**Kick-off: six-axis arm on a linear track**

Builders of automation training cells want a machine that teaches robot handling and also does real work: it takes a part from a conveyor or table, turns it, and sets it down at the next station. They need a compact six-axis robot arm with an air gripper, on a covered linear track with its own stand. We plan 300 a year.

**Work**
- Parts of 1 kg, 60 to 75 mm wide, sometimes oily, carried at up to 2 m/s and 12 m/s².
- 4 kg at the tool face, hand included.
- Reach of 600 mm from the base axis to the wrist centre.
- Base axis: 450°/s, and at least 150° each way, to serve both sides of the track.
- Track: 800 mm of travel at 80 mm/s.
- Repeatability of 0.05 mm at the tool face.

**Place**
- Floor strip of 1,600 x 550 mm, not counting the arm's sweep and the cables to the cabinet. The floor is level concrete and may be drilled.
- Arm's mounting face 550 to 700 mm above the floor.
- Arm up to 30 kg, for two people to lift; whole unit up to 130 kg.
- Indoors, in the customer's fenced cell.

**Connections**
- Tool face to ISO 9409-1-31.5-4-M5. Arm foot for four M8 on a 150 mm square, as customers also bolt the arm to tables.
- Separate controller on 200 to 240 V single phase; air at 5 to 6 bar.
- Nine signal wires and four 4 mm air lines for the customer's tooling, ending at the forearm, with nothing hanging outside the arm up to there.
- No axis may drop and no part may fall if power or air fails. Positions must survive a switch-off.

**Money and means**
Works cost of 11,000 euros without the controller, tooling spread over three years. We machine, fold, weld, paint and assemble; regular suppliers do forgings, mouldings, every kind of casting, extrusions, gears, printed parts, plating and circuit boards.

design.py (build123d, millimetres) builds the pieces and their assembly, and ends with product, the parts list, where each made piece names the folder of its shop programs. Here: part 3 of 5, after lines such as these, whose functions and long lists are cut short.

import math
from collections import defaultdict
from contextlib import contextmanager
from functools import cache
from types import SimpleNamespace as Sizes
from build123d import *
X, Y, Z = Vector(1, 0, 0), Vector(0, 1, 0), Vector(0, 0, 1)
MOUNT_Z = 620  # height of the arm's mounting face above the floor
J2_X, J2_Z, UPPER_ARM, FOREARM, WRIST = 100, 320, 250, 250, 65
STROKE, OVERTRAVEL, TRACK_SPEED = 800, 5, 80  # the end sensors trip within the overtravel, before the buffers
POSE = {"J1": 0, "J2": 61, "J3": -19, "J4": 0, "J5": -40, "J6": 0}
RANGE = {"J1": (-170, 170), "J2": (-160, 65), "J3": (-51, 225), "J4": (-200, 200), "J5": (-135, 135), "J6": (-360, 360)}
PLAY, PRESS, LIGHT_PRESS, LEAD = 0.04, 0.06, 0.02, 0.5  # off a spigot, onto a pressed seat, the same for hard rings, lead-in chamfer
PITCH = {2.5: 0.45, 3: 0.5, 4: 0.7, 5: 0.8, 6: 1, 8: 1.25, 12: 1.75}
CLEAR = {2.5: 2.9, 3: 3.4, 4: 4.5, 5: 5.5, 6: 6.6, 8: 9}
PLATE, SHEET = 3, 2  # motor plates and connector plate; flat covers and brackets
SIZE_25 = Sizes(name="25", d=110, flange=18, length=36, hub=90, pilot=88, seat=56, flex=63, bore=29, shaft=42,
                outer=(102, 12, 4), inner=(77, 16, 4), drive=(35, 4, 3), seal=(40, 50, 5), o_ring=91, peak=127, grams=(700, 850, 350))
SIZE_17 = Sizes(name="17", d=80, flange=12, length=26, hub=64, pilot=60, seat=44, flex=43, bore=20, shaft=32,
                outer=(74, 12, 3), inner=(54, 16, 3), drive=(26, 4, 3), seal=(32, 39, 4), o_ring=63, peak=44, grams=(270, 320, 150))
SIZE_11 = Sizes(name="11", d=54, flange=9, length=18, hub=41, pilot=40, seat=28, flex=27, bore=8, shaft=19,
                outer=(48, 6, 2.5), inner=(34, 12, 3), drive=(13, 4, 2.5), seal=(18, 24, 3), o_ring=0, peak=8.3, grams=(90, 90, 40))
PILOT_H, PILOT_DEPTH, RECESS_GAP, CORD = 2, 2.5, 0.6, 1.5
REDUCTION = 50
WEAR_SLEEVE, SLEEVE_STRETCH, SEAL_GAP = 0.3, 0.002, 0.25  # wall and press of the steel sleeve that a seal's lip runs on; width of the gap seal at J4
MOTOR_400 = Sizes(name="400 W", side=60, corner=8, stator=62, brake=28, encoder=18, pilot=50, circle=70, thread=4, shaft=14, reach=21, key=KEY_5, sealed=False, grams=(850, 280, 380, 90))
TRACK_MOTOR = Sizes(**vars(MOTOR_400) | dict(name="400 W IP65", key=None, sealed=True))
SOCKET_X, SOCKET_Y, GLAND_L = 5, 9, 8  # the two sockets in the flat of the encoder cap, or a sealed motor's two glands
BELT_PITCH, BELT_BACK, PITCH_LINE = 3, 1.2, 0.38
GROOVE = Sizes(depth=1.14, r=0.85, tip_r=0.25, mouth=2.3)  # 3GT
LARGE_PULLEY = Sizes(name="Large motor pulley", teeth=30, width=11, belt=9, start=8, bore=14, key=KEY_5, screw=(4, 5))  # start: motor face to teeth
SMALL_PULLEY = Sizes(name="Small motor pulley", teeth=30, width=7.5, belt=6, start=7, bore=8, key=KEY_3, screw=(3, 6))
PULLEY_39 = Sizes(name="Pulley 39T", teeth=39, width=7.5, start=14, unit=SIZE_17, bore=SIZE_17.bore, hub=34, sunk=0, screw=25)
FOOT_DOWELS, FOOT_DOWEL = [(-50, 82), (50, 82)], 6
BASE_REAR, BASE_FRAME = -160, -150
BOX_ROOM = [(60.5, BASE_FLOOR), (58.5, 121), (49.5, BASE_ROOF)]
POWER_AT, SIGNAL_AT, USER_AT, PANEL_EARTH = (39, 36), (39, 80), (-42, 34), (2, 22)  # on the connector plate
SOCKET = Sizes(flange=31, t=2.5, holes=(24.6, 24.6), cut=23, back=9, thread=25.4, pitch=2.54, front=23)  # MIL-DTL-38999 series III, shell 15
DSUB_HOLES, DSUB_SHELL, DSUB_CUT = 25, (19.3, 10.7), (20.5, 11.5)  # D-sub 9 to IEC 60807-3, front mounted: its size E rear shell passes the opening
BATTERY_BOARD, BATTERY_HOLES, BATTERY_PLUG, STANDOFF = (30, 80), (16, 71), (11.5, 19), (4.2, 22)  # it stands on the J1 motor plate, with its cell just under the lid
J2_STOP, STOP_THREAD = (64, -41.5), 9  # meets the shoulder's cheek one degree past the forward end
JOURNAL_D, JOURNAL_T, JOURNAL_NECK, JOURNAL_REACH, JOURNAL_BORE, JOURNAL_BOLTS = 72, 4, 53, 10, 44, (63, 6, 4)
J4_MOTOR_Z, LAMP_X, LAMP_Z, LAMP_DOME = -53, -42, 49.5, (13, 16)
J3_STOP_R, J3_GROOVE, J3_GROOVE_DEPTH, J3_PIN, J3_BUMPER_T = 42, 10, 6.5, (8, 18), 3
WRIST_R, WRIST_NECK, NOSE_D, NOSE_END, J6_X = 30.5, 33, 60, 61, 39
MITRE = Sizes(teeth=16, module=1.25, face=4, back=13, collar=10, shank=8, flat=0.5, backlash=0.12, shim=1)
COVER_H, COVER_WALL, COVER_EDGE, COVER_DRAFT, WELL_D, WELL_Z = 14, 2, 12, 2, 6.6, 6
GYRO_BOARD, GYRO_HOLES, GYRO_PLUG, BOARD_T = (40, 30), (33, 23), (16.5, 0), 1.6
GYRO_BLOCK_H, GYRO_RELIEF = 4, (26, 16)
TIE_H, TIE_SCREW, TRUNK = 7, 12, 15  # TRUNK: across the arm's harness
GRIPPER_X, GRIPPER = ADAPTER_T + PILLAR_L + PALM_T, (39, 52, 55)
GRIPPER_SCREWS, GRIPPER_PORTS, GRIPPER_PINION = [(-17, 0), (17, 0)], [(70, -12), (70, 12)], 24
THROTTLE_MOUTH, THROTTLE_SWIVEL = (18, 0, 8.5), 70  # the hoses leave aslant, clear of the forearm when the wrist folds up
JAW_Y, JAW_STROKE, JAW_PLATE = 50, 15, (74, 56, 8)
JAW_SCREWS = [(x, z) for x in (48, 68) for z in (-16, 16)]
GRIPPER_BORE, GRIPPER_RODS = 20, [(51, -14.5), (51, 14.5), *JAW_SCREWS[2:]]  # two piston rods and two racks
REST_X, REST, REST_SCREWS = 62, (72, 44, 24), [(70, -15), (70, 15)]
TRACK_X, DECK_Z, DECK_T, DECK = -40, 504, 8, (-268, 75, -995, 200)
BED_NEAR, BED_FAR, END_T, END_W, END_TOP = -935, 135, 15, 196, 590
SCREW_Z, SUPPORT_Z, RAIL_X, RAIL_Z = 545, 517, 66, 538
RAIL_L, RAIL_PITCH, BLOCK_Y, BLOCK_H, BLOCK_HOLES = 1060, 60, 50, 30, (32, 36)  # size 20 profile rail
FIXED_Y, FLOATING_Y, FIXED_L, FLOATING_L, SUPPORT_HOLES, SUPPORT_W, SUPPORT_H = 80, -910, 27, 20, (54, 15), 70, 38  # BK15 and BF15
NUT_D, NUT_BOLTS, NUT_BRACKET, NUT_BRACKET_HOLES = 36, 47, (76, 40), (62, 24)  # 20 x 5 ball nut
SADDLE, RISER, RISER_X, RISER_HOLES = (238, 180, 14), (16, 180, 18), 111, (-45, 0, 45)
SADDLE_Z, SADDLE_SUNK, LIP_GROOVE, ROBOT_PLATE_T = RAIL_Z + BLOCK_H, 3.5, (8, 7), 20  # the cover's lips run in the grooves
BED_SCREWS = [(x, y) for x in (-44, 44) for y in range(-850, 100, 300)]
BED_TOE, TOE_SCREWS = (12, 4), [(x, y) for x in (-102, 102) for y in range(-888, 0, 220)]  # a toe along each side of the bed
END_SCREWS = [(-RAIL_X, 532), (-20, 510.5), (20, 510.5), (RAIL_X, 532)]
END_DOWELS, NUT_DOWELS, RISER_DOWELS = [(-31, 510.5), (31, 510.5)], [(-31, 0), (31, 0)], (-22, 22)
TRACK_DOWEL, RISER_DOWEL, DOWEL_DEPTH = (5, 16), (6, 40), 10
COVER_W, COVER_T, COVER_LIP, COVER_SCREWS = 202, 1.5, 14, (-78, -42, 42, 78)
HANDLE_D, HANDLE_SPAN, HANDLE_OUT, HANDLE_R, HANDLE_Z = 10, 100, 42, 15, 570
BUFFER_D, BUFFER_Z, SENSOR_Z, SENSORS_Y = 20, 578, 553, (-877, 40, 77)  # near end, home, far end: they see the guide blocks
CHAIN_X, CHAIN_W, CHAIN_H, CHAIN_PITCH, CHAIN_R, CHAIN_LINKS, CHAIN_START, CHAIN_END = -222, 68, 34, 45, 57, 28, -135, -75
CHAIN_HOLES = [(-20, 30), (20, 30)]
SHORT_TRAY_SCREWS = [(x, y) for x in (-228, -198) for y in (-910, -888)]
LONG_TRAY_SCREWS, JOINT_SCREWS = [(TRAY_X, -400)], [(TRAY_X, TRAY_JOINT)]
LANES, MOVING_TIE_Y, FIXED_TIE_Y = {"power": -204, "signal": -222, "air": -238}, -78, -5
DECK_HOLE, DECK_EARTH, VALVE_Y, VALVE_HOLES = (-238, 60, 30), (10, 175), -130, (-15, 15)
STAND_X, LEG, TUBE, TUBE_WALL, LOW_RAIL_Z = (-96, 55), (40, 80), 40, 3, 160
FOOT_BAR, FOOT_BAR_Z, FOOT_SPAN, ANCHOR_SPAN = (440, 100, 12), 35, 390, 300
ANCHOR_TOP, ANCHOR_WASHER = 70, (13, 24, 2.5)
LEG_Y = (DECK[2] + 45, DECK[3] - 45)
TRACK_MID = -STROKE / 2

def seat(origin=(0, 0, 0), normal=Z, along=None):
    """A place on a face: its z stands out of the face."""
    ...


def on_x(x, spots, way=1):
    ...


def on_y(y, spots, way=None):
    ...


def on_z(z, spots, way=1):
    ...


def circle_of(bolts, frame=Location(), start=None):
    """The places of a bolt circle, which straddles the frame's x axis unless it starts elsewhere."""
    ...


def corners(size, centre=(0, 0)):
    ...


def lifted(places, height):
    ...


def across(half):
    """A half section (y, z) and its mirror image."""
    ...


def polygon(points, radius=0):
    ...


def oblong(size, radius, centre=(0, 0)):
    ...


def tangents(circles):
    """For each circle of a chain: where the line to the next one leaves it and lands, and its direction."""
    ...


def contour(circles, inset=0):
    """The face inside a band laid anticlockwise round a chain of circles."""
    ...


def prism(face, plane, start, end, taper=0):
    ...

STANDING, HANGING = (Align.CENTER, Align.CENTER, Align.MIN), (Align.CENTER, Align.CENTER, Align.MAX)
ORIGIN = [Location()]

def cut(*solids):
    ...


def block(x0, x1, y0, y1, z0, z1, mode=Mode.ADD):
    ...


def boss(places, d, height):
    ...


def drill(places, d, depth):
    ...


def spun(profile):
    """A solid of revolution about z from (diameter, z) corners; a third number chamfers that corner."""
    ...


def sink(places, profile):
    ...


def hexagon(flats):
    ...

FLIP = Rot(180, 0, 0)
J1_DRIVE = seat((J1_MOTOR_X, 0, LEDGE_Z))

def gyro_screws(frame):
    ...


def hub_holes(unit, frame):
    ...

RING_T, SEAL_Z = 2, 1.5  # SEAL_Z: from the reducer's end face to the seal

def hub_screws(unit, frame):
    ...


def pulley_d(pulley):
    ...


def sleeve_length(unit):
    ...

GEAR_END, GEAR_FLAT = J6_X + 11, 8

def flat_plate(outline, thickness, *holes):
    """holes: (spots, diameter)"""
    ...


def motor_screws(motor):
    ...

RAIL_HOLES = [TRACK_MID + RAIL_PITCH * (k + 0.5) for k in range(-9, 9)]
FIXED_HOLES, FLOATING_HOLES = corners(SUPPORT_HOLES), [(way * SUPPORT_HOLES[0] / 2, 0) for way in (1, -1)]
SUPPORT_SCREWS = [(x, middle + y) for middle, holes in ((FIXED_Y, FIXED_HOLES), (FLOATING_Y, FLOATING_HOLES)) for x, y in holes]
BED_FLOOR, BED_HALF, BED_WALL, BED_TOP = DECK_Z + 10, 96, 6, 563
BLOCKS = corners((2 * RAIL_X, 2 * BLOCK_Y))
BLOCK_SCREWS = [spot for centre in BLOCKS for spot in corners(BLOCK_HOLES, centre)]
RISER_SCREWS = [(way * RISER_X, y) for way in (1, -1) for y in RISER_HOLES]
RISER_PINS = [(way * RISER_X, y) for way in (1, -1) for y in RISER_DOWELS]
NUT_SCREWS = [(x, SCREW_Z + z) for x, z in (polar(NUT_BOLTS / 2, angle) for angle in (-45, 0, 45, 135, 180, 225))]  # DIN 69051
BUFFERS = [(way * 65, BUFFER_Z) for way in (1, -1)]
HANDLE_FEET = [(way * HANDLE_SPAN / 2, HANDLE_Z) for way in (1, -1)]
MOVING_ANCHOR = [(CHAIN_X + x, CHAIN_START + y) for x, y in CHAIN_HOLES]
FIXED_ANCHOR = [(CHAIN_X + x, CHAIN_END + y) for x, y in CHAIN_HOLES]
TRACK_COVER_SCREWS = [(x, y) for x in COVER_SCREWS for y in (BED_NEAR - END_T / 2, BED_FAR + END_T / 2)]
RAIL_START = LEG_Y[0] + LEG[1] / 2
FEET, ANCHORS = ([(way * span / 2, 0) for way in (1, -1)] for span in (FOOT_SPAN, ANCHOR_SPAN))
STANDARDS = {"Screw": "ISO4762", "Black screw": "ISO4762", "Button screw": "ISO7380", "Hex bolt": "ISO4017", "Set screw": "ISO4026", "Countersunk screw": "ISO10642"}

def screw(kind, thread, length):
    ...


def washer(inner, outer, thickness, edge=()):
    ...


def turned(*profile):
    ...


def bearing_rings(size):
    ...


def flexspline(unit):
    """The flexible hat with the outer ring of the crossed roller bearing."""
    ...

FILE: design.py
def circular_spline(unit):
    """The rigid toothed ring with the inner ring of the crossed roller bearing."""
    hub, end = unit.hub - PLAY, unit.length
    with BuildPart() as part:
        add(spun([(unit.flex + 0.4, 3.05), (hub, 3.05), (hub, end, LEAD), (unit.seat, end), (unit.seat, end - PILOT_DEPTH), (unit.shaft + 0.1, end - PILOT_DEPTH),
                  (unit.shaft + 0.1, end - 4.5), (unit.flex + 0.4, end - 4.5)]))
        drill(hub_holes(unit, Pos(0, 0, end)), unit.inner[2], 10)
    return part.part


def wave_generator(unit):
    """The hollow input shaft with its cam and thin bearing."""
    end, cam = unit.length, unit.flex - 1.3
    with BuildPart() as part:
        add(spun([(unit.bore, -PILOT_H), (unit.shaft, -PILOT_H), (unit.shaft, 3.05), (unit.shaft + 3, 3.05), (unit.shaft + 3, end / 2), (cam, end / 2),
                  (cam, end - 4.55), (unit.shaft, end - 4.55), (unit.shaft, end), (unit.bore, end)]))
        drill(input_holes(unit), unit.drive[2], 7)
        if unit is SIZE_11:  # the flat that drives from the mitre gear's shank
            block(MITRE.shank / 2 - MITRE.flat, 4.5, -2.5, 2.5, GEAR_END - GEAR_FLAT - J6_X + 0.5, GEAR_END - J6_X + 1)
    return part.part


def input_holes(unit):
    return circle_of(unit.drive, Pos(0, 0, unit.length)) + circle_of(unit.drive, Pos(0, 0, -PILOT_H) * FLIP)


def o_ring(unit):
    with BuildPart() as part:
        Torus((unit.o_ring + CORD) / 2, CORD / 2)
    return part.part


def stator(motor):
    with BuildPart() as part:
        add(prism(oblong((motor.side, motor.side), motor.corner), Plane.XY, -motor.stator, 0))
        boss(ORIGIN, motor.pilot - PLAY, 2.5)
        drill([Pos(0, 0, 3)], motor.shaft + 0.06, 12)
        drill([Pos(0, 0, -8)], 0.55 * motor.side, motor.stator)
        drill(on_z(0, motor_screws(motor)), motor.thread, 8)
    return part.part


def rotor(motor):
    """Shaft, magnet drum, and the tail that carries the brake's and the encoder's discs."""
    drum, tail = 0.55 * motor.side - 1, -motor.stator - motor.brake - 6
    with BuildPart() as part:
        add(spun([(0, tail), (6, tail), (6, 0.05 - motor.stator), (drum, 0.05 - motor.stator), (drum, -8.05), (motor.shaft - 0.02, -8.05),
                  (motor.shaft - 0.02, motor.reach, LEAD), (0, motor.reach)]))
        if motor.key:
            cut(key_seat(motor) * parallel_key(motor.key))
    return part.part


def key_seat(motor):
    return seat((motor.shaft / 2 - motor.key.seat, 0, motor.reach - 1.5 - motor.key.length / 2), X, Z)


def parallel_key(key):
    with BuildPart() as part:
        with BuildSketch():
            SlotOverall(key.length, key.side)
        extrude(amount=key.side)
    return part.part


def brake(motor):
    with BuildPart() as part:
        add(prism(oblong((motor.side - 1, motor.side - 1), motor.side / 4), Plane.XY, -motor.brake, 0))
        drill(ORIGIN, 6.08, motor.brake)
    return part.part


def encoder(motor):
    """The cap over the encoder, with the power and the signal socket in its flat, or the glands of two fixed cables."""
    with BuildPart() as part:
        Cylinder(0.46 * motor.side, motor.encoder, align=HANGING)
        block(SOCKET_X, 40, -40, 40, -motor.encoder, -2, Mode.SUBTRACT)
        drill(ORIGIN, 6.4, 7)
        middle = -1 - motor.encoder / 2
        if motor.sealed:
            boss(on_x(SOCKET_X, [(SOCKET_Y, middle), (-SOCKET_Y, middle)]), 13, GLAND_L)
        else:
            block(SOCKET_X - 6, SOCKET_X, SOCKET_Y - 5.1, SOCKET_Y + 5.1, middle - 3.6, middle + 3.6, Mode.SUBTRACT)
            block(SOCKET_X - 3, SOCKET_X, -SOCKET_Y - 5.2, 5.2 - SOCKET_Y, middle - 2.3, middle + 2.3, Mode.SUBTRACT)
    return part.part


def belt(small, large, span):
    """Lies round the motor pulley at the origin and the driven one at x = span; its teeth are drawn on the free runs."""
    wheels = [(0, 0, pulley_d(small) / 2), (span, 0, pulley_d(large) / 2)]
    with BuildPart() as part:
        with BuildSketch():
            add(contour(wheels, -BELT_BACK))
            add(contour(wheels, -0.02), mode=Mode.SUBTRACT)
            for start, end, way in tangents(wheels):
                with Locations([Location(start + way * s, math.degrees(math.atan2(way.Y, way.X))) for s in range(10, int((end - start).length) - 9, BELT_PITCH)]):
                    with Locations((0, GROOVE.depth - GROOVE.r)):
                        Circle(GROOVE.r)
        extrude(amount=small.belt)
    return part.part


def belt_length(small, large, span):
    a, b = (pulley.teeth * BELT_PITCH for pulley in (small, large))
    return BELT_PITCH * round((2 * span + (a + b) / 2 + ((b - a) / math.pi) ** 2 / (4 * span)) / BELT_PITCH)


def make_stop_bolt():
    with BuildPart() as part:
        add(spun([(0, -STOP_THREAD), (6, -STOP_THREAD), (6, 3), (12, 3), (12, 13, 1), (0, 13)]))
        extrude(hexagon(10), 3)
    return part.part


def make_stop_bumper():
    """Its round back lies in the end of the J3 groove."""
    with BuildPart() as part:
        Cylinder(J3_GROOVE / 2, J3_GROOVE_DEPTH, align=STANDING)
        split(bisect_by=Plane.YZ.offset(J3_GROOVE / 2 - J3_BUMPER_T))
    return part.part


def make_lamp():
    with BuildPart() as part:
        boss(ORIGIN, *LAMP_DOME)
        fillet(part.edges().sort_by(Axis.Z)[-1], 4)
        add(spun([(0, -9), (8, -9), (8, 0), (15, 0), (15, 3, LEAD), (0, 3)]))
    return part.part


def make_tie_mount():
    with BuildPart() as part:
        block(-8, TIE_SCREW + 4, -4.5, 4.5, 0, 2)
        block(-8, 8, -4.5, 4.5, 0, TIE_H)
        block(-5, 5, -5, 5, 2, TIE_H - 2, Mode.SUBTRACT)
        drill(on_z(2, [(TIE_SCREW, 0)]), CLEAR[3], 2)
    return part.part


TIE_BASE_H = 4


def make_tie_base():
    with BuildPart() as part:
        Box(12.5, 12.5, 1.5, align=STANDING)
        Box(9, 7, TIE_BASE_H, align=STANDING)
        block(-3, 3, -5, 5, 1.5, TIE_BASE_H - 1, Mode.SUBTRACT)
    return part.part

def make_jack_post():
    with BuildPart() as part:
        extrude(hexagon(4.75), 5)
        boss([Pos(0, 0, -5)], 3, 5)
        drill([Pos(0, 0, 5)], 2.8, 4)
    return part.part


def make_round_socket():
    with BuildPart() as part:
        add(flat_plate(oblong((SOCKET.flange, SOCKET.flange), 3), SOCKET.t, (corners(SOCKET.holes), 3.25)))
        boss([Pos(0, 0, -SOCKET.back)], SOCKET.cut - 0.5, SOCKET.back)
        boss(ORIGIN, SOCKET.thread, SOCKET.front)
        drill([Pos(0, 0, SOCKET.front)], 20, 10)
    return part.part


PLUG_AXIS, PLUG_REACH = 42, 38


def make_angled_plug():
    with BuildPart() as part:
        add(spun([(0, SOCKET.front), (SOCKET.thread, SOCKET.front), (SOCKET.thread, 9), (32.5, 9), (32.5, 30), (24, 30), (24, PLUG_AXIS + 12, 4), (0, PLUG_AXIS + 12)]))
        with Locations(seat((0, 0, PLUG_AXIS), X)):
            add(spun([(0, 0), (20, 0), (20, PLUG_REACH, 3), (0, PLUG_REACH)]))
    return part.part


def make_user_socket():
    with BuildPart() as part:
        add(flat_plate(oblong((30.8, 12.5), 1), 1, ([(way * DSUB_HOLES / 2, 0) for way in (1, -1)], 3.2)))
        add(prism(oblong(DSUB_SHELL, 2.5), Plane.XY, -4, 0))
        add(prism(polygon(across([(7.6, -4), (9, 4)]), 2), Plane.XY, 1, 7))
        drill(on_z(7, [(2.77 * (k - 2), 1.4) for k in range(5)] + [(2.77 * (k - 1.5), -1.4) for k in range(4)]), 1.1, 5)
    return part.part


def make_bulkhead_union():
    with BuildPart() as part:
        boss([Pos(0, 0, -13)], 10, 25)
        extrude(hexagon(12), 4)
        drill([Pos(0, 0, 12)], 4, 25)
    return part.part


def nut(thread, flats, height):
    return flat_plate(hexagon(flats), height, ([(0, 0)], thread))


FITTING_L = 15


def make_push_fitting():
    return turned((2.5, -3.5), (5, -3.5), (5, 0), (8, 0), (8, FITTING_L - 3), (6, FITTING_L - 3), (6, FITTING_L - 1.5), (8, FITTING_L - 1.5), (8, FITTING_L), (4, FITTING_L), (4, 2), (2.5, 2))


def make_speed_controller():
    """The compact size, whose knob clears the user block when the wrist folds up."""
    with BuildPart() as part:
        add(spun([(0, -3.5), (5, -3.5), (5, 0), (10, 0), (10, 15, 1), (3, 15), (3, 20), (5, 20), (5, 25, 0.5), (0, 25)]))
        boss(on_x(0, [THROTTLE_MOUTH[1:]]), 9, THROTTLE_MOUTH[0])
        drill(on_x(THROTTLE_MOUTH[0], [THROTTLE_MOUTH[1:]]), 4, THROTTLE_MOUTH[0] + 1)
        drill([Pos(0, 0, THROTTLE_MOUTH[2])], 2.5, 16)
    return part.part


def make_gripper_body():
    length, width, height = GRIPPER
    with BuildPart() as part:
        add(prism(oblong((length, height), 2, (GRIPPER_X + length / 2, 0)), Plane.XZ, -width / 2, width / 2))
        drill(on_y(width / 2, GRIPPER_RODS), 8.06, width)
        drill(on_y(JAW_STROKE / 2 + 3, GRIPPER_RODS[:2]), GRIPPER_BORE, JAW_STROKE + 6)
        drill(on_x(JAW_SCREWS[2][0] + 4.05, [(0, 0)]), GRIPPER_PINION + 0.02, 8.1)
        drill(on_x(GRIPPER_X + length, GRIPPER_SCREWS), CLEAR[5], length)
        drill(on_z(height / 2, GRIPPER_PORTS), 5, 5)
        drill(on_z(-height / 2, REST_SCREWS, -1), 4, 7)
    return part.part


def make_gripper_jaw():
    """A piston rod and a rack rod on one end plate; the piston's bore limits the stroke."""
    with BuildPart() as part:
        add(prism(oblong((GRIPPER[0] - 3, GRIPPER[2] - 5), 2, (GRIPPER_X + GRIPPER[0] / 2 + 0.5, 0)), Plane.XZ, -JAW_Y, 9 - JAW_Y))
        boss(on_y(-10, GRIPPER_RODS[1:3], 1), 8, JAW_Y + 1)
        boss(on_y(JAW_STROKE / 2 - 3, GRIPPER_RODS[1:2], 1), GRIPPER_BORE - 0.1, 6)
        drill(on_y(JAW_Y, JAW_SCREWS), 5, 8.5)
    return part.part


def make_rail():
    with BuildPart() as part:
        add(prism(polygon(across([(10, 0), (10, 6), (7, 8.5), (7, 10.5), (10, 13), (10, 16), (8.5, 17.5)])), Plane.XZ, -TRACK_MID - RAIL_L / 2, RAIL_L / 2 - TRACK_MID))
        sink(on_z(0, [(0, y) for y in RAIL_HOLES]), [(0, 0), (6, 0), (6, 9), (9.5, 9), (9.5, 18), (0, 18)])
    return part.part


def make_guide_block():
    with BuildPart() as part:
        block(-22, 22, -25, 25, 4.6, BLOCK_H)
        block(-21, 21, -38.5, 38.5, 4.6, BLOCK_H - 1)
        cut(prism(polygon(across([(10.05, 0), (10.05, 6.05), (7.05, 8.55), (7.05, 10.45), (10.05, 12.95), (10.05, 16.05), (8.55, 17.55)])), Plane.XZ, -40, 40))
        drill(on_z(BLOCK_H, corners(BLOCK_HOLES)), 5, 6)
    return part.part


def make_ball_screw():
    """Along z, which is the track's y."""
    return turned((0, FLOATING_Y - 10), (15, FLOATING_Y - 10, LEAD), (15, FLOATING_Y + 10), (20, FLOATING_Y + 10), (20, FIXED_Y - FIXED_L / 2), (15, FIXED_Y - FIXED_L / 2),
                  (15, FIXED_Y + 26), (12, FIXED_Y + 26), (12, BED_FAR - 7, LEAD), (0, BED_FAR - 7))


def make_ball_nut():
    half = NUT_BRACKET[1] / 2
    with BuildPart() as part:
        boss(on_y(half, [(0, SCREW_Z)]), 58, 10)
        block(-40, 40, 0, 40, SCREW_Z - 22, SCREW_Z + 22, Mode.INTERSECT)
        boss(on_y(half, [(0, SCREW_Z)], -1), NUT_D - PLAY, 41)
        drill(on_y(half + 10, [(0, SCREW_Z)]), 20.08, 60)
        drill(on_y(half + 10, NUT_SCREWS), CLEAR[6], 10)
    return part.part


def screw_support(length, holes):
    with BuildPart() as part:
        add(prism(polygon(across([(SUPPORT_W / 2, SUPPORT_Z), (SUPPORT_W / 2, SUPPORT_Z + SUPPORT_H), (20, SUPPORT_Z + SUPPORT_H), (20, SCREW_Z + 20)])), Plane.XZ, -length / 2, length / 2))
        drill(on_y(length / 2, [(0, SCREW_Z)]), 21.08, length)
        drill(on_y(4.05, [(0, SCREW_Z)]), 27.1, 8.1)
        drill(on_z(SUPPORT_Z + SUPPORT_H, holes), CLEAR[6], SUPPORT_H)
    return part.part


def support_rings(length):
    half = length / 2
    return turned((15, -half), (21, -half), (21, -4), (27, -4), (27, 4), (21, 4), (21, half), (15, half))


def make_coupling():
    """The clamp screws of both hubs look up, along -y."""
    heads = on_y(-5, [(11, 6), (11, 24)])
    with BuildPart() as part:
        add(spun([(12, 0), (32, 0, 1), (32, 12), (26, 12), (26, 18), (32, 18), (32, 30, 1), (13.98, 30), (13.98, 15.5), (12, 15.5)]))
        drill(lifted(heads, 12), 7.5, 12)
        boss(heads, 7, 4)
        cut(*(prism(hexagon(3), Plane(head), 2, 4) for head in heads))
    return part.part


def chain_plates(y, inner):
    """A pair of round side plates at a hinge: the inner ones have pins, the outer ones eyes."""
    half = CHAIN_W / 2
    for way in (1, -1):
        if inner:
            boss(on_x(way * (half - 6), [(y, 0)], way), CHAIN_H - 0.2, 2.8)
            block(way * (half - 6), way * (half - 3.2), y - 27, y, 0.1 - CHAIN_H / 2, CHAIN_H / 2 - 0.1)
            boss(on_x(way * (half - 6), [(y, 0)], way), 9.6, 6)
        else:
            boss(on_x(way * (half - 3), [(y, 0)], way), CHAIN_H - 0.2, 3)
            block(way * (half - 3), way * half, y, y + 27, 0.1 - CHAIN_H / 2, CHAIN_H / 2 - 0.1)
            drill(on_x(way * half, [(y, 0)], way), 10, 3)


def make_chain_link():
    """From its pins at the origin to its eyes one pitch along -y; +z is the outside of the loop. Two curved lips keep the joint shut as it bends."""
    half, top = CHAIN_W / 2, CHAIN_H / 2 - 0.1
    with BuildPart() as part:
        block(-half, half, -27, -18, -top, top)
        block(6 - half, half - 6, -30, -15, -top, top, Mode.SUBTRACT)
        chain_plates(0, True)
        chain_plates(-CHAIN_PITCH, False)
        for z0, z1, gap in ((top - 3.8, top - 1.8, 1), (-top, 2 - top, 9)):
            block(6.2 - half, half - 6.2, gap - CHAIN_PITCH, -gap, z0, z1)
            block(5 - half, half - 5, -27, -18, z0, z1)
        for r, start, sweep, root in ((top - 4.8, 36, 64, (-3, -1, top - 5, top - 3)), (top - 3, -130, 74, (-11, -8.6, 1 - top, 6.5 - top))):
            with BuildSketch(Plane.YZ):
                with BuildLine():
                    lip = CenterArc((0, 0), r, start, sweep)
                SlotArc(lip, 1.2)
            extrude(amount=half - 6.2, both=True)
            block(6.2 - half, half - 6.2, *root)
    return part.part


def chain_end(fixed):
    way, half = -1 if fixed else 1, CHAIN_W / 2 - (3.2 if fixed else 0)
    with BuildPart() as part:
        block(-half, half, way * 18, way * 37, -way * CHAIN_H / 2, way * (3 - CHAIN_H / 2))
        chain_plates(0, fixed)
        drill(on_z(CHAIN_H, [(x, way * y) for x, y in CHAIN_HOLES]), CLEAR[5], 2 * CHAIN_H)
    return part.part


VALVE = (15, 70, 26)


def make_valve():
    """Its mounting face is x = 0; the two outlets look down, the supply port up. Its two coils share one lead."""
    with BuildPart() as part:
        block(0, VALVE[0], -VALVE[1] / 2, VALVE[1] / 2, -VALVE[2] / 2, VALVE[2] / 2)
        block(0.5, VALVE[0] - 0.5, VALVE[1] / 2, VALVE[1] / 2 + 30, -10, 16)
        block(0, VALVE[0], VALVE[1] / 2, VALVE[1] / 2 + 22, 2.5, 3.5, Mode.SUBTRACT)
        drill(on_x(VALVE[0], [(y, 0) for y in VALVE_HOLES]), CLEAR[3], VALVE[0])
        drill(VALVE_PORTS, 5, 5)
    return part.part


VALVE_PORTS = on_z(-VALVE[2] / 2, [(VALVE[0] / 2, y) for y in (-6, 6)], -1) + on_z(VALVE[2] / 2, [(VALVE[0] / 2, 0)])


# ================================================================ The list of pieces, and where and when each copy goes in
pieces, shapes, places, bodies = {}, {}, defaultdict(list), defaultdict(list, ground=[])
joins, joints, loops, couples, drives, steps = [], [], [], [], [], [[]]

ALLOY, CAST, STAINLESS, STEEL, SHEET_STEEL = "aluminium 6061-T6", "aluminium A356", "stainless steel 304", "mild steel S235", "steel DC01"
WHITE, BLACK, ANODISED = "#e9e6dc paint", "black paint", "black anodised"
MADE = [
    (CAST, WHITE, ["Base", "Shoulder", "Upper arm", "Elbow housing", "Forearm"]),
    (ALLOY, WHITE, ["J1 flange", "Wrist housing", "User block"]),
    ("ABS", "#e9e6dc plastic", ["Shoulder cover", "Upper arm cover", "Forearm cover"]),
    ("aluminium 5052-H32", WHITE, ["Base lid", "Shoulder rear cover", "Elbow rear cover", "Elbow bottom cover"]),
    (SHEET_STEEL, WHITE, ["Connector plate"]),
    (SHEET_STEEL, "zinc steel", ["J1 motor plate", "J2 motor plate", "Small motor plate", "Wrist motor plate", "Base cable bracket", "Elbow cable bracket"]),
    (STEEL, "zinc steel", ["Base bottom cover"]),
    (ALLOY, "aluminium", ["J2 seal ring", "J3 seal ring", "J5 seal ring", "Pulley flange", "Gyro block", "Gripper adapter", "Palm plate", "Finger", "Saddle", "Nut bracket"]),
    (ALLOY, "anodised aluminium", ["Large motor pulley", "Small motor pulley"]),
    ("aluminium 7075-T6", "anodised aluminium", ["Pulley 48T", "Pulley 42T", "Pulley 39T", "Wrist pulley"]),
    ("steel C45", "blackened steel", ["Hollow journal", "Pinion cartridge"]),
    ("alloy steel 42CrMo4", "blackened steel", ["J1 striker"]),
    ("alloy steel 42CrMo4", "steel", ["Mitre pinion", "Mitre gear"]),
    ("stainless steel 303", "stainless steel", ["Tool flange", "J4 shaft", "Pillar"]),
    ("acetal (POM)", "black plastic", ["J1 sleeve", "J4 cable guide", "Work rest"]),
    ("rubber NBR", "#1d3f73 rubber", ["Finger pad"]),
    (ALLOY, ANODISED, ["Jaw plate", "Near end plate", "Motor end plate", "Riser", "Robot plate"]),
    ("aluminium 6063-T6", ANODISED, ["Bed"]),
    (STAINLESS, "stainless steel", ["Track cover", "Short tray", "Long tray", "Handle"]),
    (STEEL, BLACK, ["Deck", "Leg", "Top rail", "Low rail", "Cross rail", "Foot bar"]),
    ("FR4", "green", ["Battery board", "Gyro board"]),
]

TRACK = Pos(TRACK_X, 0, 0)
BASE = Pos(0, 0, MOUNT_Z)
SHOULDER = BASE * Rot(0, 0, POSE["J1"])
ARM = SHOULDER * Pos(J2_X, 0, J2_Z) * Rot(0, -90 - POSE["J2"], 0)
ELBOW = ARM * Pos(UPPER_ARM, 0, 0) * Rot(0, 90 - POSE["J3"], 0)
FORE = ELBOW * Rot(POSE["J4"], 0, 0)
HAND = FORE * Pos(FOREARM, 0, 0) * Rot(0, -POSE["J5"], 0)
TOOL = HAND * Pos(WRIST, 0, 0) * Rot(POSE["J6"], 0, 0)
PANEL = BASE * seat((BASE_REAR - PLATE, 0, 0), X)
BATTERY_SEAT = BASE * J1_DRIVE * Pos(0, 0, STANDOFF[1])
WALL_FOOT, WALL_TOP = (Vector(0, y, z) for y, z in BOX_ROOM[:2])
BATTERY_TIE_SEAT = BASE * seat(WALL_TOP, X.cross(WALL_TOP - WALL_FOOT).normalized()) * Pos(-86, -16)
VALVE_SEAT = Pos(STAND_X[1] + TUBE / 2, VALVE_Y, DECK_Z - DECK_T - TUBE / 2)
TRACK_DRIVE = seat((TRACK_X, BED_FAR + END_T, SCREW_Z), -Y)


def point(frame, x=0, y=0, z=0):
    return [round(v, 3) for v in (frame * Pos(x, y, z)).position]


def toward(frame, x=0, y=0, z=1):
    return [round(v, 6) for v in ((frame * Pos(x, y, z)).position - frame.position).normalized()]


def threads(holes, d, depth, male=False, pitch=None):
    return [{"male": male, "d": d, "pitch": pitch or PITCH[d], "from": point(hole), "to": point(hole, z=-depth)} for hole in holes]


def buy(name, model, text, grams=None, finish=None, material=None, **more):
    if name not in pieces:
        pieces[name] = {"bought": text, **{key: v for key, v in dict(grams=grams, finish=finish, material=material).items() if v}, **more}
        shapes[name] = model()
    return name


def copy_of(name, body, place):
    places[name].append(place)
    bodies[body].append(f"{name}-{len(places[name])}")
    return bodies[body][-1]


def last(name):
    return f"{name}-{len(places[name])}"


def step(names, way, travel, **how):
    steps[-1].append({"put": names, **(how or ({"from": list(way), "travel": travel} if steps[-1] else {}))})


def put(name, body, where, way=None, travel=120, join=None, **how):
    """Fits copies of a piece in one step; they come in along their own z unless a way is given."""
    where = where if isinstance(where, list) else [where]
    names = [copy_of(name, body, place) for place in where]
    step(names, toward(where[0]) if way is None else way, travel, **how)
    joins.extend([copy, *join] for copy in names if join)
    return names[-1]


@contextmanager
def group(name, way=None, travel=150, **how):
    """What is built aside on the bench, and then fitted as one."""
    steps.append([])
    yield
    built = steps.pop()
    first = not steps[-1]
    steps[-1].append({"group": name, "steps": built})
    steps[-1].append({"put": ["@" + name], **({} if first else how or {"from": list(way), "travel": travel})})


def screws(kind, thread, length, body, frame, seats, lift=0, **how):
    """Black screws are class 12.9, plated ones 10.9; all but those of covers and earth lugs go in with thread locker."""
    finish = "blackened steel" if kind == "Black screw" else "zinc steel"
    name = buy(f"{kind} M{thread}x{length}", lambda: screw(kind, thread, length), f"{STANDARDS[kind]} M{thread}x{length}", finish=finish)
    return put(name, body, lifted([frame * place for place in seats], lift), travel=length + 2, **how)


def fit_bearing(number, size, outer_body, inner_body, place, way, housing, grams=None):
    text = f"deep groove ball bearing {number}-2RS C3 {size[0]} x {size[1]} x {size[2]}" if grams else f"BEARING {number} C3"
    rings = [copy_of(buy(f"Bearing {number} {part} ring", lambda: bearing_rings(size)[k], text, grams and grams[k], "steel"), body, place)
             for k, (part, body) in enumerate((("outer", outer_body), ("inner", inner_body)))]
    step(rings, way, 60)
    joins.append([rings[0], housing, "press"])
    return rings[1]


def hinge(name, on, moves, frame, **more):
    joints.append({"name": name, "type": "hinge", "on": on, "moves": moves, "at": point(frame), "axis": toward(frame), **more})


FLANGE_SCREW_L = {"J1": 25, "J2": 25, "J3": 18, "J4": 18, "J5": 14, "J6": 14}


def fit_reducer(axis, unit, frame, on, moves, flange_body, hub_frame=None, gear=None):
    """A strain wave unit is bolted down by its flange; its input is a body of its own that follows the axis."""
    text, size = f"strain wave reducer size {unit.name}, 50:1, {unit.peak} N m peak, hollow input shaft with non-contact seals, with crossed roller bearing", f"Size {unit.name}"
    if unit.o_ring:
        put(buy(f"O ring {unit.o_ring}", lambda: o_ring(unit), f"ORING {unit.o_ring}x{CORD}", material="rubber NBR"), flange_body, frame * Pos(0, 0, 0.4 * CORD))
    parts = [copy_of(buy(f"{size} flexspline", lambda: flexspline(unit), text, unit.grams[0], "steel"), flange_body, frame),
             copy_of(buy(f"{size} circular spline", lambda: circular_spline(unit), text, unit.grams[1], "blackened steel",
                         threads=threads(hub_holes(unit, Pos(0, 0, unit.length)), unit.inner[2], 10)), on if flange_body == moves else moves, hub_frame or frame),
             copy_of(buy(f"{size} wave generator", lambda: wave_generator(unit), text, unit.grams[2], "steel", threads=threads(input_holes(unit), unit.drive[2], 7)), f"{axis} input", hub_frame or frame)]
    if gear:
        with group(f"{axis} reducer with its gear", toward(frame)):
            step(parts, Z, 0)
            fit_shim(f"{axis} input", frame * FLIP * Pos(0, 0, PILOT_H))
            step([gear], toward(frame, z=-1), 40)
        joins.append([gear, parts[2], "press"])
    else:
        step(parts, toward(frame), 150)
    screws("Screw", unit.outer[2], FLANGE_SCREW_L[axis], flange_body, frame, circle_of(unit.outer), unit.flange)
    turning = frame if flange_body == on else frame * FLIP
    hinge(axis, on, moves, turning, range=[end - POSE[axis] for end in RANGE[axis]])
    hinge(f"{axis} input", on, f"{axis} input", turning)
    couples.append({"follows": f"{axis} input", "drive": axis, "ratio": REDUCTION + 1 if flange_body == on else -REDUCTION, "between": [parts[2], parts[flange_body == on]], "unit": True})


def fit_shim(body, place):
    put(buy("Shim", lambda: washer(8.1, 10.5, MITRE.shim), "shim ring 8 x 10.5 x 1, chosen in steps of 0.02", finish="steel"), body, place)


def fit_seal(unit, body, place, housing):
    """It is pressed in from the reducer's side, up to a shoulder."""
    name = buy(f"Lip seal {unit.seal[0]}", lambda: washer(unit.seal[0] + 2 * WEAR_SLEEVE, *unit.seal[1:]), "rotary shaft seal {} x {} x {}".format(*unit.seal), 4, "black rubber", "rubber NBR")
    put(name, body, place, toward(place, z=-1), join=(housing, "press"))  # its rubber jacket's oversize and its lip's squeeze are drawn as fitted


def fit_joint_pulley(axis, pulley, frame):
    body, d, length = f"{axis} input", pulley.unit.seal[0], sleeve_length(pulley.unit)
    if pulley is PULLEY_39:
        name = put(pulley.name, body, frame, travel=200)
    else:
        sleeve = buy(f"Wear sleeve {d}", lambda: washer(d * (1 - SLEEVE_STRETCH), d + 2 * WEAR_SLEEVE, length), f"thin-walled wear sleeve {d} x {length}, hardened to 58 HRC and plunge ground", finish="steel", material="stainless steel 420")
        with group(f"{axis} driven pulley", toward(frame), 200):
            name = put(pulley.name, body, frame)
            put(sleeve, body, frame * Pos(0, 0, LEAD), toward(frame, z=-1), join=(name, "press"))
    screws("Screw", pulley.unit.drive[2], pulley.screw, body, frame, circle_of(pulley.unit.drive), pulley.start + pulley.width - pulley.sunk)
    return name


def fit_drive_cheek(axis, pulley, body, hub, web, kind, length):
    """Seal ring, hub screws and driven pulley; hub lies on the end face of the reducer."""
    unit, face = pulley.unit, hub * Pos(0, 0, web)
    with group(f"{axis} ring with its seal", toward(face), 120):
        fit_seal(unit, body, hub * Pos(0, 0, SEAL_Z), put(f"{axis} seal ring", body, face))
    screws(kind, unit.inner[2], length, body, face, hub_screws(unit, Location()), RING_T)
    return fit_joint_pulley(axis, pulley, hub)


def fit_journal(body, place):
    put("Hollow journal", body, place)
    screws("Button screw", 4, 10, body, place, circle_of(JOURNAL_BOLTS), JOURNAL_T)


def fit_flanged_pulley(title, pulley, body, place, flat=0):
    pieces[pulley.name]["set"] = True
    with group(f"{title} pulley", toward(place)):
        name = put(pulley.name, body, place)
        put("Pulley flange", body, place * Pos(0, 0, pulley.width), join=(name, "stake"))
        put("Pulley flange", body, place * FLIP, join=(name, "stake"))
    screws("Set screw", *pulley.screw, body, place, on_y(pulley.bore / 2 - flat + pulley.screw[1], [(0, pulley.width / 2)]))
    return name


def fit_motor(motor, frame, body, shaft_body):
    text, tail = f"AC servo motor {motor.name} 200 V, 6000 rpm, with short shaft, tapped flange, 24 V holding brake and 17-bit absolute encoder", frame * Pos(0, 0, -motor.stator)
    text += ", and two fixed cables in glands" * motor.sealed
    title = f"Servo {motor.name}"
    parts = [copy_of(buy(f"{title} stator", lambda: stator(motor), text, motor.grams[0], BLACK, threads=threads(on_z(0, motor_screws(motor)), motor.thread, 8)), body, frame),
             copy_of(buy(f"{title} rotor", lambda: rotor(motor), text, motor.grams[1], "steel"), shaft_body, frame),
             copy_of(buy(f"{title} brake", lambda: brake(motor), text, motor.grams[2], "zinc steel"), body, tail),
             copy_of(buy(f"{title} encoder", lambda: encoder(motor), text, motor.grams[3], "dark grey plastic"), body, tail * Pos(0, 0, -motor.brake))]
    step(parts, toward(frame, z=-1), 100)
    sockets[shaft_body] = parts[3], tail * Pos(SOCKET_X + GLAND_L * motor.sealed, 0, -motor.brake - 1 - motor.encoder / 2)
    return parts[:2]


sockets, earths, tie_bases = {}, {}, {}
# Rated and peak N m, degrees a second: the motor's 1.27, 0.48 or 0.16 N m (three times that at peak) through belt and reducer at 70%, or what the reducer bears
RATINGS = {"J1": (70, SIZE_25.peak, 450), "J2": (70, SIZE_25.peak, 450), "J3": (23.4, SIZE_17.peak, 514), "J4": (7.2, 21, 555), "J5": (5.5, SIZE_11.peak, 555), "J6": (5, SIZE_11.peak, 720)}


def fit_drive(axis, motor, frame, body, plate, plate_frame, slots, slot_screw, standoffs=(), **how):
    """A motor with its pulley, on its slotted plate."""
    pulley, shaft = LARGE_PULLEY if motor is MOTOR_400 else SMALL_PULLEY, f"{axis} motor"
    with group(f"{axis} motor unit", toward(frame), 200, **how):
        by = fit_motor(motor, frame, body, shaft)
        if standoffs:
            with group(f"{axis} plate with its standoffs", toward(frame)):
                sheet = put(plate, body, plate_frame)
                put(buy("Standoff", lambda: washer(3, *STANDOFF), f"STANDOFF M3x{STANDOFF[1]}"), body, [plate_frame * Pos(*spot) for spot in standoffs], toward(frame, z=-1), join=(sheet, "press"))
        else:
            put(plate, body, plate_frame)
        screws("Button screw", motor.thread, 2 * motor.thread + 2, body, frame, on_z(PLATE, motor_screws(motor)))
        size = "{0}x{0}x{1}".format(motor.key.side, motor.key.length)
        put(buy(f"Key {size}", lambda: parallel_key(motor.key), f"parallel key DIN 6885 A {size}", finish="steel"), shaft, frame * key_seat(motor), travel=8, join=(by[1], "press"))
        driver = fit_flanged_pulley(shaft, pulley, shaft, frame * Pos(0, 0, pulley.start))
    screws(*slot_screw, body, plate_frame, slots)
    hinge(shaft, body, shaft, frame)
    rated, peak, speed = RATINGS[axis]
    drives.append({"joint": axis, "by": by, "rated": rated, "peak": peak, "speed": speed, "brake": True, **({"with": "J5"} if axis == "J6" else {})})
    return axis, frame, body, pulley, driver


def fit_belt(drive, driven, driven_copy):
    axis, frame, body, pulley, driver = drive
    name, number = driven_copy.rsplit("-", 1)
    reach = (frame.inverse() * places[name][int(number) - 1]).position
    span = math.hypot(reach.X, reach.Y)
    text = f"timing belt 3GT, {belt_length(pulley, driven, span)} long, {pulley.belt} wide"
    lie = frame * Pos(0, 0, pulley.start + (pulley.width - pulley.belt) / 2) * Rot(0, 0, math.degrees(math.atan2(reach.Y, reach.X)))
    band = put(buy(f"{axis} belt", lambda: belt(pulley, driven, span), text, None, "black rubber", "rubber CR"), body, lie, in_place="wound")  # an endless belt, slipped over the flangeless pulley or with the motor loose
    couples.append({"follows": f"{axis} motor", "drive": "J6 pinion" if axis == "J6" else f"{axis} input", "between": [driver, driven_copy], "belt": band})


def fit_tie_mounts(body, seats):
    put(buy("Tie mount", make_tie_mount, "screw-on cable tie mount", 1, "black plastic", "PA6"), body, seats, travel=40)
    screws("Button screw", 3, 5, body, Location(), [place * Pos(TIE_SCREW, 0, 2) for place in seats])


def fit_tie_base(name, body, place, carrier):
    tie_bases[name] = put(buy("Tie base", make_tie_base, "self-adhesive cable tie mount 12.5 x 12.5", 0.4, "black plastic", "PA6"), body, place, travel=20, join=(carrier, "glue")), place


def fit_earth(name, thread, length, body, place):
    """A screw of its own for one ring lug, on bare metal."""
    put(buy(f"Lock washer M{thread}", lambda: washer(thread + 0.3, 2 * thread, 0.5), f"serrated lock washer DIN 6798 A for M{thread}, on an earth lug", finish="zinc steel"), body, place * Pos(0, 0, 1), travel=20)
    earths[name] = screws("Screw", thread, length, body, place, ORIGIN, 1.5), f"ring M{thread}", place


def fit_dowels(d, length, body, seats, holder):
    put(buy(f"Dowel {d}x{length}", lambda: turned((0, 0), (d, 0, LEAD), (d, length, LEAD), (0, length)), f"ISO2338 {d}x{length}"), body, seats, join=(holder, "press"))  # m6 in H7, drawn at one size


def fit_stop_pin(name, standard, size, body, place, holder):
    d, length = size[0] + LIGHT_PRESS, size[1]  # m6 in P7, with all of the press drawn on the pin
    pin = buy(name, lambda: turned((0, 0), (d, 0, LEAD), (d, length, LEAD), (0, length)), "hardened dowel pin {}, {} m6 x {}".format(standard, *size), finish="steel", material="bearing steel 100Cr6")
    return put(pin, body, place, travel=40, join=(holder, "press"))


def fit_gyro(body, place):
    put("Gyro block", body, place)
    put("Gyro board", body, place * Pos(0, 0, GYRO_BLOCK_H))
    screws("Screw", 2.5, 10, body, Location(), gyro_screws(place), GYRO_BLOCK_H + BOARD_T)


def fit_flat_cover(name, body, place, spots, outward=1):
    put(name, body, place, toward(place, z=outward), 15)
    screws("Button screw", 3, 6, body, place, on_z(SHEET if outward > 0 else 0, spots, outward))


def fit_side_covers(name, body, frame, origin, side, along, spots, length):
    for way in (1, -1):
        place = frame * seat((origin[0], way * side, origin[1]), Y * way, along)
        put(name, body, place)
        screws("Screw", 3, length, body, place, on_z(WELL_Z, spots))


def fit_user_socket(body, place):
    put(buy("User socket", make_user_socket, "D-sub 9 panel socket", 8, "nickel"), body, place, travel=30)
    put(buy("Jack post", make_jack_post, "D-sub jack post, M3 stud", 1, "nickel", "brass C360", threads=threads(ORIGIN, 3, 5, True)), body, [place * Pos(way * DSUB_HOLES / 2, 0, 1) for way in (1, -1)], travel=10)


def fit_push_fittings(body, seats):
    put(buy("Push fitting", make_push_fitting, "push-in fitting M5 for 4 mm tube", 3, "nickel", "brass C360", threads=threads(ORIGIN, 5, 3.5, True)), body, seats, travel=8)


def stop_bolt():
    return buy("Stop bolt", make_stop_bolt, "stop bolt M6 with urethane head", 6, "steel", threads=threads(ORIGIN, 6, STOP_THREAD, True))


def build_stand():
    middle, top, foot = sum(STAND_X) / 2, DECK_Z - DECK_T, FOOT_BAR_Z + FOOT_BAR[2]
    deck = put("Deck", "ground", Pos(0, 0, top))
    legs = {(x, y): put("Leg", "ground", Pos(x, y, foot), -Z, join=(deck, "weld")) for x in STAND_X for y in LEG_Y}  # MIG fillet welds
    for name, z in (("Top rail", top - TUBE / 2), ("Low rail", LOW_RAIL_Z)):
        for x in STAND_X:
            rail = put(name, "ground", seat((x, RAIL_START, z), Y), -Z, 500)
            joins.extend([rail, legs[x, y], "weld"] for y in LEG_Y)
            joins.extend([[rail, deck, "weld"]] if name == "Top rail" else [])
        for y in LEG_Y:
            rail = put("Cross rail", "ground", seat((STAND_X[0] + LEG[0] / 2, y + math.copysign(14, y), z), X), -Z, 500)
            joins.extend([rail, legs[x, y], "weld"] for x in STAND_X)
    for y in LEG_Y:
        bar = put("Foot bar", "ground", Pos(middle, y, FOOT_BAR_Z), -Z)
        joins.extend([bar, legs[x, y], "weld"] for x in STAND_X)
    feet = on_z(0, [(middle + x, y) for x, _ in FEET for y in LEG_Y])
    put(buy("Levelling foot", lambda: turned((0, 0), (60, 0), (60, 6), (20, 16), (12, 16), (12, 70, 1), (0, 70)), "levelling foot M12, pad 60", 190, "zinc steel",
            threads=threads([Pos(0, 0, 70)], 12, 54, True)), "ground", feet, -Z)
    put(buy("Nut M12", lambda: nut(12, 18, 10.8), "ISO4032 M12"), "ground", lifted(feet, foot), travel=40)
    for number, floor in enumerate(on_z(0, [(middle + x, y) for x, _ in ANCHORS for y in LEG_Y]), 1):
        fit_anchor(number, floor)


def fit_anchor(number, floor):
    """Its lowest nut sets it against the concrete. The stand is lowered over it and levelled, and two more nuts grip the foot bar without bending it."""

    def fit_nut(face):
        put(buy("Washer M12", lambda: washer(*ANCHOR_WASHER), "ISO7089 M12"), "ground", face, travel=ANCHOR_TOP)
        put("Nut M12", "ground", face * Pos(0, 0, ANCHOR_WASHER[2]), travel=ANCHOR_TOP)

    stud = buy("Floor anchor", lambda: turned((0, 0), (12, 0), (12, ANCHOR_TOP, 1), (0, ANCHOR_TOP)), "wedge anchor M12 with long thread, set 70 deep in the concrete", None, "zinc steel",
               threads=threads([Pos(0, 0, ANCHOR_TOP)], 12, ANCHOR_TOP, True))
    under = floor * Pos(0, 0, FOOT_BAR_Z - ANCHOR_WASHER[2])
    with group(f"floor anchor {number}", -Z, ANCHOR_TOP):
        put(stud, "ground", floor)  # drawn down to the floor only
        fit_nut(floor)
        put("Nut M12", "ground", under * FLIP, Z, ANCHOR_TOP)
        put("Washer M12", "ground", under, travel=ANCHOR_TOP)
    fit_nut(floor * Pos(0, 0, FOOT_BAR_Z + FOOT_BAR[2]))

def build_track():
    along = TRACK * seat((0, 0, SCREW_Z), Y)
    bed = put("Bed", "ground", TRACK)  # foil shims, which take up the welded deck's warp, aren't drawn
    screws("Screw", 6, 16, "ground", TRACK, on_z(BED_FLOOR, BED_SCREWS))
    screws("Black screw", 4, 10, "ground", TRACK, on_z(DECK_Z + BED_TOE[1], TOE_SCREWS))
    fit_dowels(*TRACK_DOWEL, "ground", [TRACK * place for place in on_y(BED_FAR - TRACK_DOWEL[1] / 2, END_DOWELS)], bed)
    put(buy("Profile rail", make_rail, f"profile rail 20 x {RAIL_L}", 2340, "steel"), "ground", [TRACK * Pos(way * RAIL_X, 0, RAIL_Z) for way in (1, -1)])
    screws("Screw", 5, 16, "ground", TRACK, on_z(RAIL_Z + 9, [(way * RAIL_X, y) for way in (1, -1) for y in RAIL_HOLES]))
    put(buy("Guide block", make_guide_block, "linear guide ball block size 20", 300, "steel", threads=threads(on_z(BLOCK_H, corners(BLOCK_HOLES)), 5, 6)),
        "carriage", [TRACK * Pos(*spot, RAIL_Z) for spot in BLOCKS], Y, 300)
    with group("ball screw drive", Z):
        text = "ball screw 20 x 5 with flanged nut"
        spindle = copy_of(buy("Ball screw", make_ball_screw, text, 2400, "steel"), "spindle", along)
        ball_nut = copy_of(buy("Ball nut", make_ball_nut, text, 350, "steel"), "carriage", TRACK)
        step([spindle, ball_nut], Z, 0)
        bracket = put("Nut bracket", "carriage", TRACK, -Y, 1000)
        fit_dowels(*TRACK_DOWEL, "carriage", [TRACK * place for place in on_z(SADDLE_Z - TRACK_DOWEL[1] / 2, NUT_DOWELS)], bracket)
        screws("Screw", 6, 20, "carriage", TRACK, on_y(NUT_BRACKET[1] / 2 + 10, NUT_SCREWS))
        for name, text, y, length, holes in (("Fixed", "BK15 bearing unit with paired angular contact bearings", FIXED_Y, FIXED_L, FIXED_HOLES),
                                             ("Floating", "BF15 ball bearing unit", FLOATING_Y, FLOATING_L, FLOATING_HOLES)):
            rings = copy_of(buy(f"{name} support rings", lambda: support_rings(length), text, 40, "steel"), "spindle", along * Pos(0, 0, y))
            step([copy_of(buy(f"{name} support", lambda: screw_support(length, holes), text, 19 * length, "blackened steel"), "ground", TRACK * Pos(0, y)), rings], Y * math.copysign(1, y), 100)
            joins.append([rings, spindle, "press"])  # a push fit on the ground journal, held by the lock nut or the unit's circlip
        put(buy("Lock nut", lambda: nut(15, 22, 8), "precision lock nut M15 x 1", 14, "blackened steel", threads=threads([Pos(0, 0, 8)], 15, 8, pitch=1)), "spindle", along * Pos(0, 0, FIXED_Y + FIXED_L / 2))
        pieces["Ball screw"]["threads"] = threads([Pos(0, 0, FIXED_Y + 26)], 15, 13, True, 1)
        coupling = put(buy("Coupling", make_coupling, "disc coupling with clamp hubs, 12 to 14", 55, "aluminium"), "spindle", along * Pos(0, 0, BED_FAR - 22), join=(spindle, "clamp"))
    screws("Screw", 6, 50, "ground", TRACK, on_z(SUPPORT_Z + SUPPORT_H, SUPPORT_SCREWS))
    saddle = TRACK * Pos(0, 0, SADDLE_Z)
    put("Saddle", "carriage", saddle)
    fit_dowels(*RISER_DOWEL, "carriage", [saddle * place for place in on_z(2, RISER_PINS)], "Saddle-1")
    screws("Screw", 5, 16, "carriage", saddle, on_z(SADDLE[2] - SADDLE_SUNK, BLOCK_SCREWS))
    screws("Screw", 5, 20, "carriage", saddle, on_z(SADDLE[2] - SADDLE_SUNK, corners(NUT_BRACKET_HOLES)))
    reach = BED_FAR - SADDLE[1] / 2 - OVERTRAVEL
    buffer = buy("Buffer", lambda: turned((0, -8), (6, -8), (6, 0), (BUFFER_D, 0), (BUFFER_D, reach, 1), (0, reach)), f"urethane buffer {BUFFER_D} x {reach:g} with M6 stud", 20, "black rubber", threads=threads(ORIGIN, 6, 8, True))
    for name, end in (("Near end plate", TRACK * Pos(0, BED_NEAR)), ("Motor end plate", TRACK * Pos(0, BED_FAR) * Rot(0, 0, 180))):
        with group(name.lower(), toward(end, 0, -1, 0)):
            put(name, "ground", end)
            put(buffer, "ground", [end * place for place in on_y(0, BUFFERS, 1)])
            if name == "Near end plate":
                put("Handle", "ground", end * Pos(0, -END_T, HANDLE_Z), -Y)
                screws("Screw", 5, 25, "ground", end, on_y(0, HANDLE_FEET, 1))
            else:
                by = fit_motor(TRACK_MOTOR, TRACK_DRIVE, "ground", "spindle")
                screws("Screw", 4, 16, "ground", TRACK_DRIVE, on_z(END_T - 5.5, motor_screws(MOTOR_400)))
        screws("Black screw", 5, 20, "ground", end, on_y(5.5 - END_T, END_SCREWS))
    joins.append([coupling, by[1], "clamp"])
    put("Track cover", "ground", TRACK)
    screws("Black screw", 5, 10, "ground", TRACK, on_z(END_TOP + COVER_T, TRACK_COVER_SCREWS))
    put("Riser", "carriage", [saddle * Pos(way * RISER_X, 0, SADDLE[2]) for way in (1, -1)])
    put(buy("Track sensor", lambda: turned((0, -7), (8, -7), (8, 0), (13, 0), (13, 4), (8, 4), (8, 24), (5, 30), (0, 30)), "inductive sensor M8 24 V PNP with lock nut and lead", 18, "black plastic",
            threads=threads(ORIGIN, 8, 7, True, 1)), "ground", [TRACK * place for place in on_x(BED_HALF, [(y, SENSOR_Z) for y in SENSORS_Y])])
    for name, spots in (("Short tray", SHORT_TRAY_SCREWS), ("Long tray", LONG_TRAY_SCREWS + JOINT_SCREWS)):
        put(name, "ground", Pos(0, 0, DECK_Z))
        screws("Button screw", 3, 8, "ground", Location(), on_z(DECK_Z + SHEET, spots))
    put(buy("Chain fixed end", lambda: chain_end(True), "energy chain end bracket with pins", 25, "black plastic", "PA6-GF30"), "ground", Pos(CHAIN_X, CHAIN_END, CHAIN_TOP - 2 * CHAIN_R) * FLIP, Z)
    screws("Button screw", 5, 12, "ground", Location(), on_z(DECK_Z + SHEET + 3, FIXED_ANCHOR))
    fit_tie_mounts("ground", [seat((x, FIXED_TIE_Y, DECK_Z), Z, Y) for x in LANES.values()])
    put(buy("Grommet", lambda: turned((24, -DECK_T - 1, 1), (DECK_HOLE[2], -DECK_T - 1), (DECK_HOLE[2], 0), (36, 0), (36, 2), (24, 2, 1.5)), "push-in rubber grommet for a 30 mm hole", None, "black rubber", "rubber NBR"),
        "ground", Pos(*DECK_HOLE[:2], DECK_Z), join=("Deck-1", "press"))  # drawn as squeezed
    fit_earth("stand earth", 4, 8, "ground", seat((*DECK_EARTH, DECK_Z), Z, Y))
    for name, y, leg in (("near leg", LEG_Y[0] + 25, "Leg-3"), ("far leg", LEG_Y[1] - 25, "Leg-4")):
        fit_tie_base(name, "ground", seat((STAND_X[1] + LEG[0] / 2, y, 420), X, -Z), leg)
    fit_tie_base("motor leg", "ground", seat((STAND_X[1], LEG_Y[1] + LEG[1] / 2, 340), Y, -Z), "Leg-4")
    with group("gripper valve", X):
        put(buy("Valve", make_valve, "5/2 double-solenoid valve with detent, M5, 24 V 1 W", 85, "black plastic", threads=threads(VALVE_PORTS, 5, 5)), "ground", VALVE_SEAT)
        fit_push_fittings("ground", [VALVE_SEAT * port for port in VALVE_PORTS[:2]])
        check = buy("Check fitting", make_push_fitting, "push-in fitting with non-return valve, M5 for 4 mm tube", 4, "nickel", "brass C360", threads=threads(ORIGIN, 5, 3.5, True))
        put(check, "ground", VALVE_SEAT * VALVE_PORTS[2], travel=8)
    screws("Screw", 3, 20, "ground", VALVE_SEAT, on_x(VALVE[0], [(y, 0) for y in VALVE_HOLES]))
    plate = put("Robot plate", "carriage", BASE * Pos(0, 0, -ROBOT_PLATE_T))
    fit_dowels(FOOT_DOWEL, 20, "carriage", on_z(MOUNT_Z - 12, FOOT_DOWELS), plate)
    fit_tie_base("bond tie", "carriage", seat((-160, 80, MOUNT_Z), Z, -X), plate)
    screws("Screw", 6, 45, "carriage", TRACK, on_z(MOUNT_Z - 6.5, RISER_SCREWS))
    put(buy("Chain moving end", lambda: chain_end(False), "energy chain end bracket with eyes", 25, "black plastic", "PA6-GF30"), "carriage", Pos(CHAIN_X, CHAIN_START, CHAIN_TOP))
    screws("Button screw", 5, 12, "carriage", Location(), on_z(MOUNT_Z + 3, MOVING_ANCHOR))
    fit_tie_mounts("carriage", [seat((x, MOVING_TIE_Y, MOUNT_Z), Z, -Y) for x in LANES.values()])
    joints.append({"name": "track", "type": "slide", "on": "ground", "moves": "carriage", "at": point(along), "axis": [0, 1, 0], "range": [-STROKE - OVERTRAVEL, OVERTRAVEL]})
    hinge("spindle", "ground", "spindle", along * Pos(0, 0, FIXED_Y))
    couples.append({"follows": "spindle", "drive": "track", "ratio": -360 / 5, "between": [spindle, ball_nut], "unit": True})
    drives.append({"joint": "track", "by": by, "rated": 1400, "peak": 4200, "speed": TRACK_SPEED, "brake": True})


CHAIN_TOP = MOUNT_Z + CHAIN_H / 2


def chain_bends(travel):
    """The angle of each hinge of the chain, from its moving end on, when the carriage has moved by travel."""

    def halve(too_far, low, high):
        for _ in range(32):
            middle = (low + high) / 2
            low, high = (low, middle) if too_far(middle) else (middle, high)
        return low

    def pins(straight):
        def on_loop(s):
            turn = min(max(s - straight, 0) / CHAIN_R, math.pi)
            return max(s - straight - math.pi * CHAIN_R, 0) - min(s, straight) - CHAIN_R * math.sin(turn), CHAIN_R * math.cos(turn)

        run = [0]
        for _ in range(CHAIN_LINKS):
            run.append(halve(lambda s: math.dist(on_loop(s), on_loop(run[-1])) > CHAIN_PITCH, run[-1] + CHAIN_PITCH, run[-1] + CHAIN_PITCH + 3))
        return [on_loop(s) for s in run]

    spots = pins(halve(lambda straight: CHAIN_START + travel + pins(straight)[-1][0] < CHAIN_END, 0, STROKE))
    headings = [0] + [abs(math.degrees(math.atan2(a[1] - b[1], a[0] - b[0]))) for a, b in zip(spots, spots[1:])]
    return [b - a for a, b in zip(headings, headings[1:])]


def build_chain():
    place, on = Pos(CHAIN_X, CHAIN_START, CHAIN_TOP), "carriage"
    name = buy("Chain link", make_chain_link, "closed energy chain link 27 x 56, pitch 45, R57", 42, "black plastic", "PA6-GF30")
    for k, bend in enumerate(chain_bends(0), 1):
        place = place * Rot(bend, 0, 0)
        put(name, f"chain {k}", place, in_place="opened")  # its side plates spring over the pins of the next link
        hinge(f"chain {k}", on, f"chain {k}", place * seat(normal=X), range=[round(-bend, 2), round(47 - bend, 2)], limp=True)
        place, on = place * Pos(0, -CHAIN_PITCH), f"chain {k}"
    loops.append({"between": [on, "ground"], "at": point(place), "axis": [1, 0, 0]})


PLUGS = {"power": (POWER_AT, 12), "signal": (SIGNAL_AT, 38)}  # each is turned down toward the chain by so many degrees


def plug_frame(name):
    spot, droop = PLUGS[name]
    return BASE * seat((BASE_REAR - PLATE, *spot), -X, (-Y).rotate(Axis.X, droop))
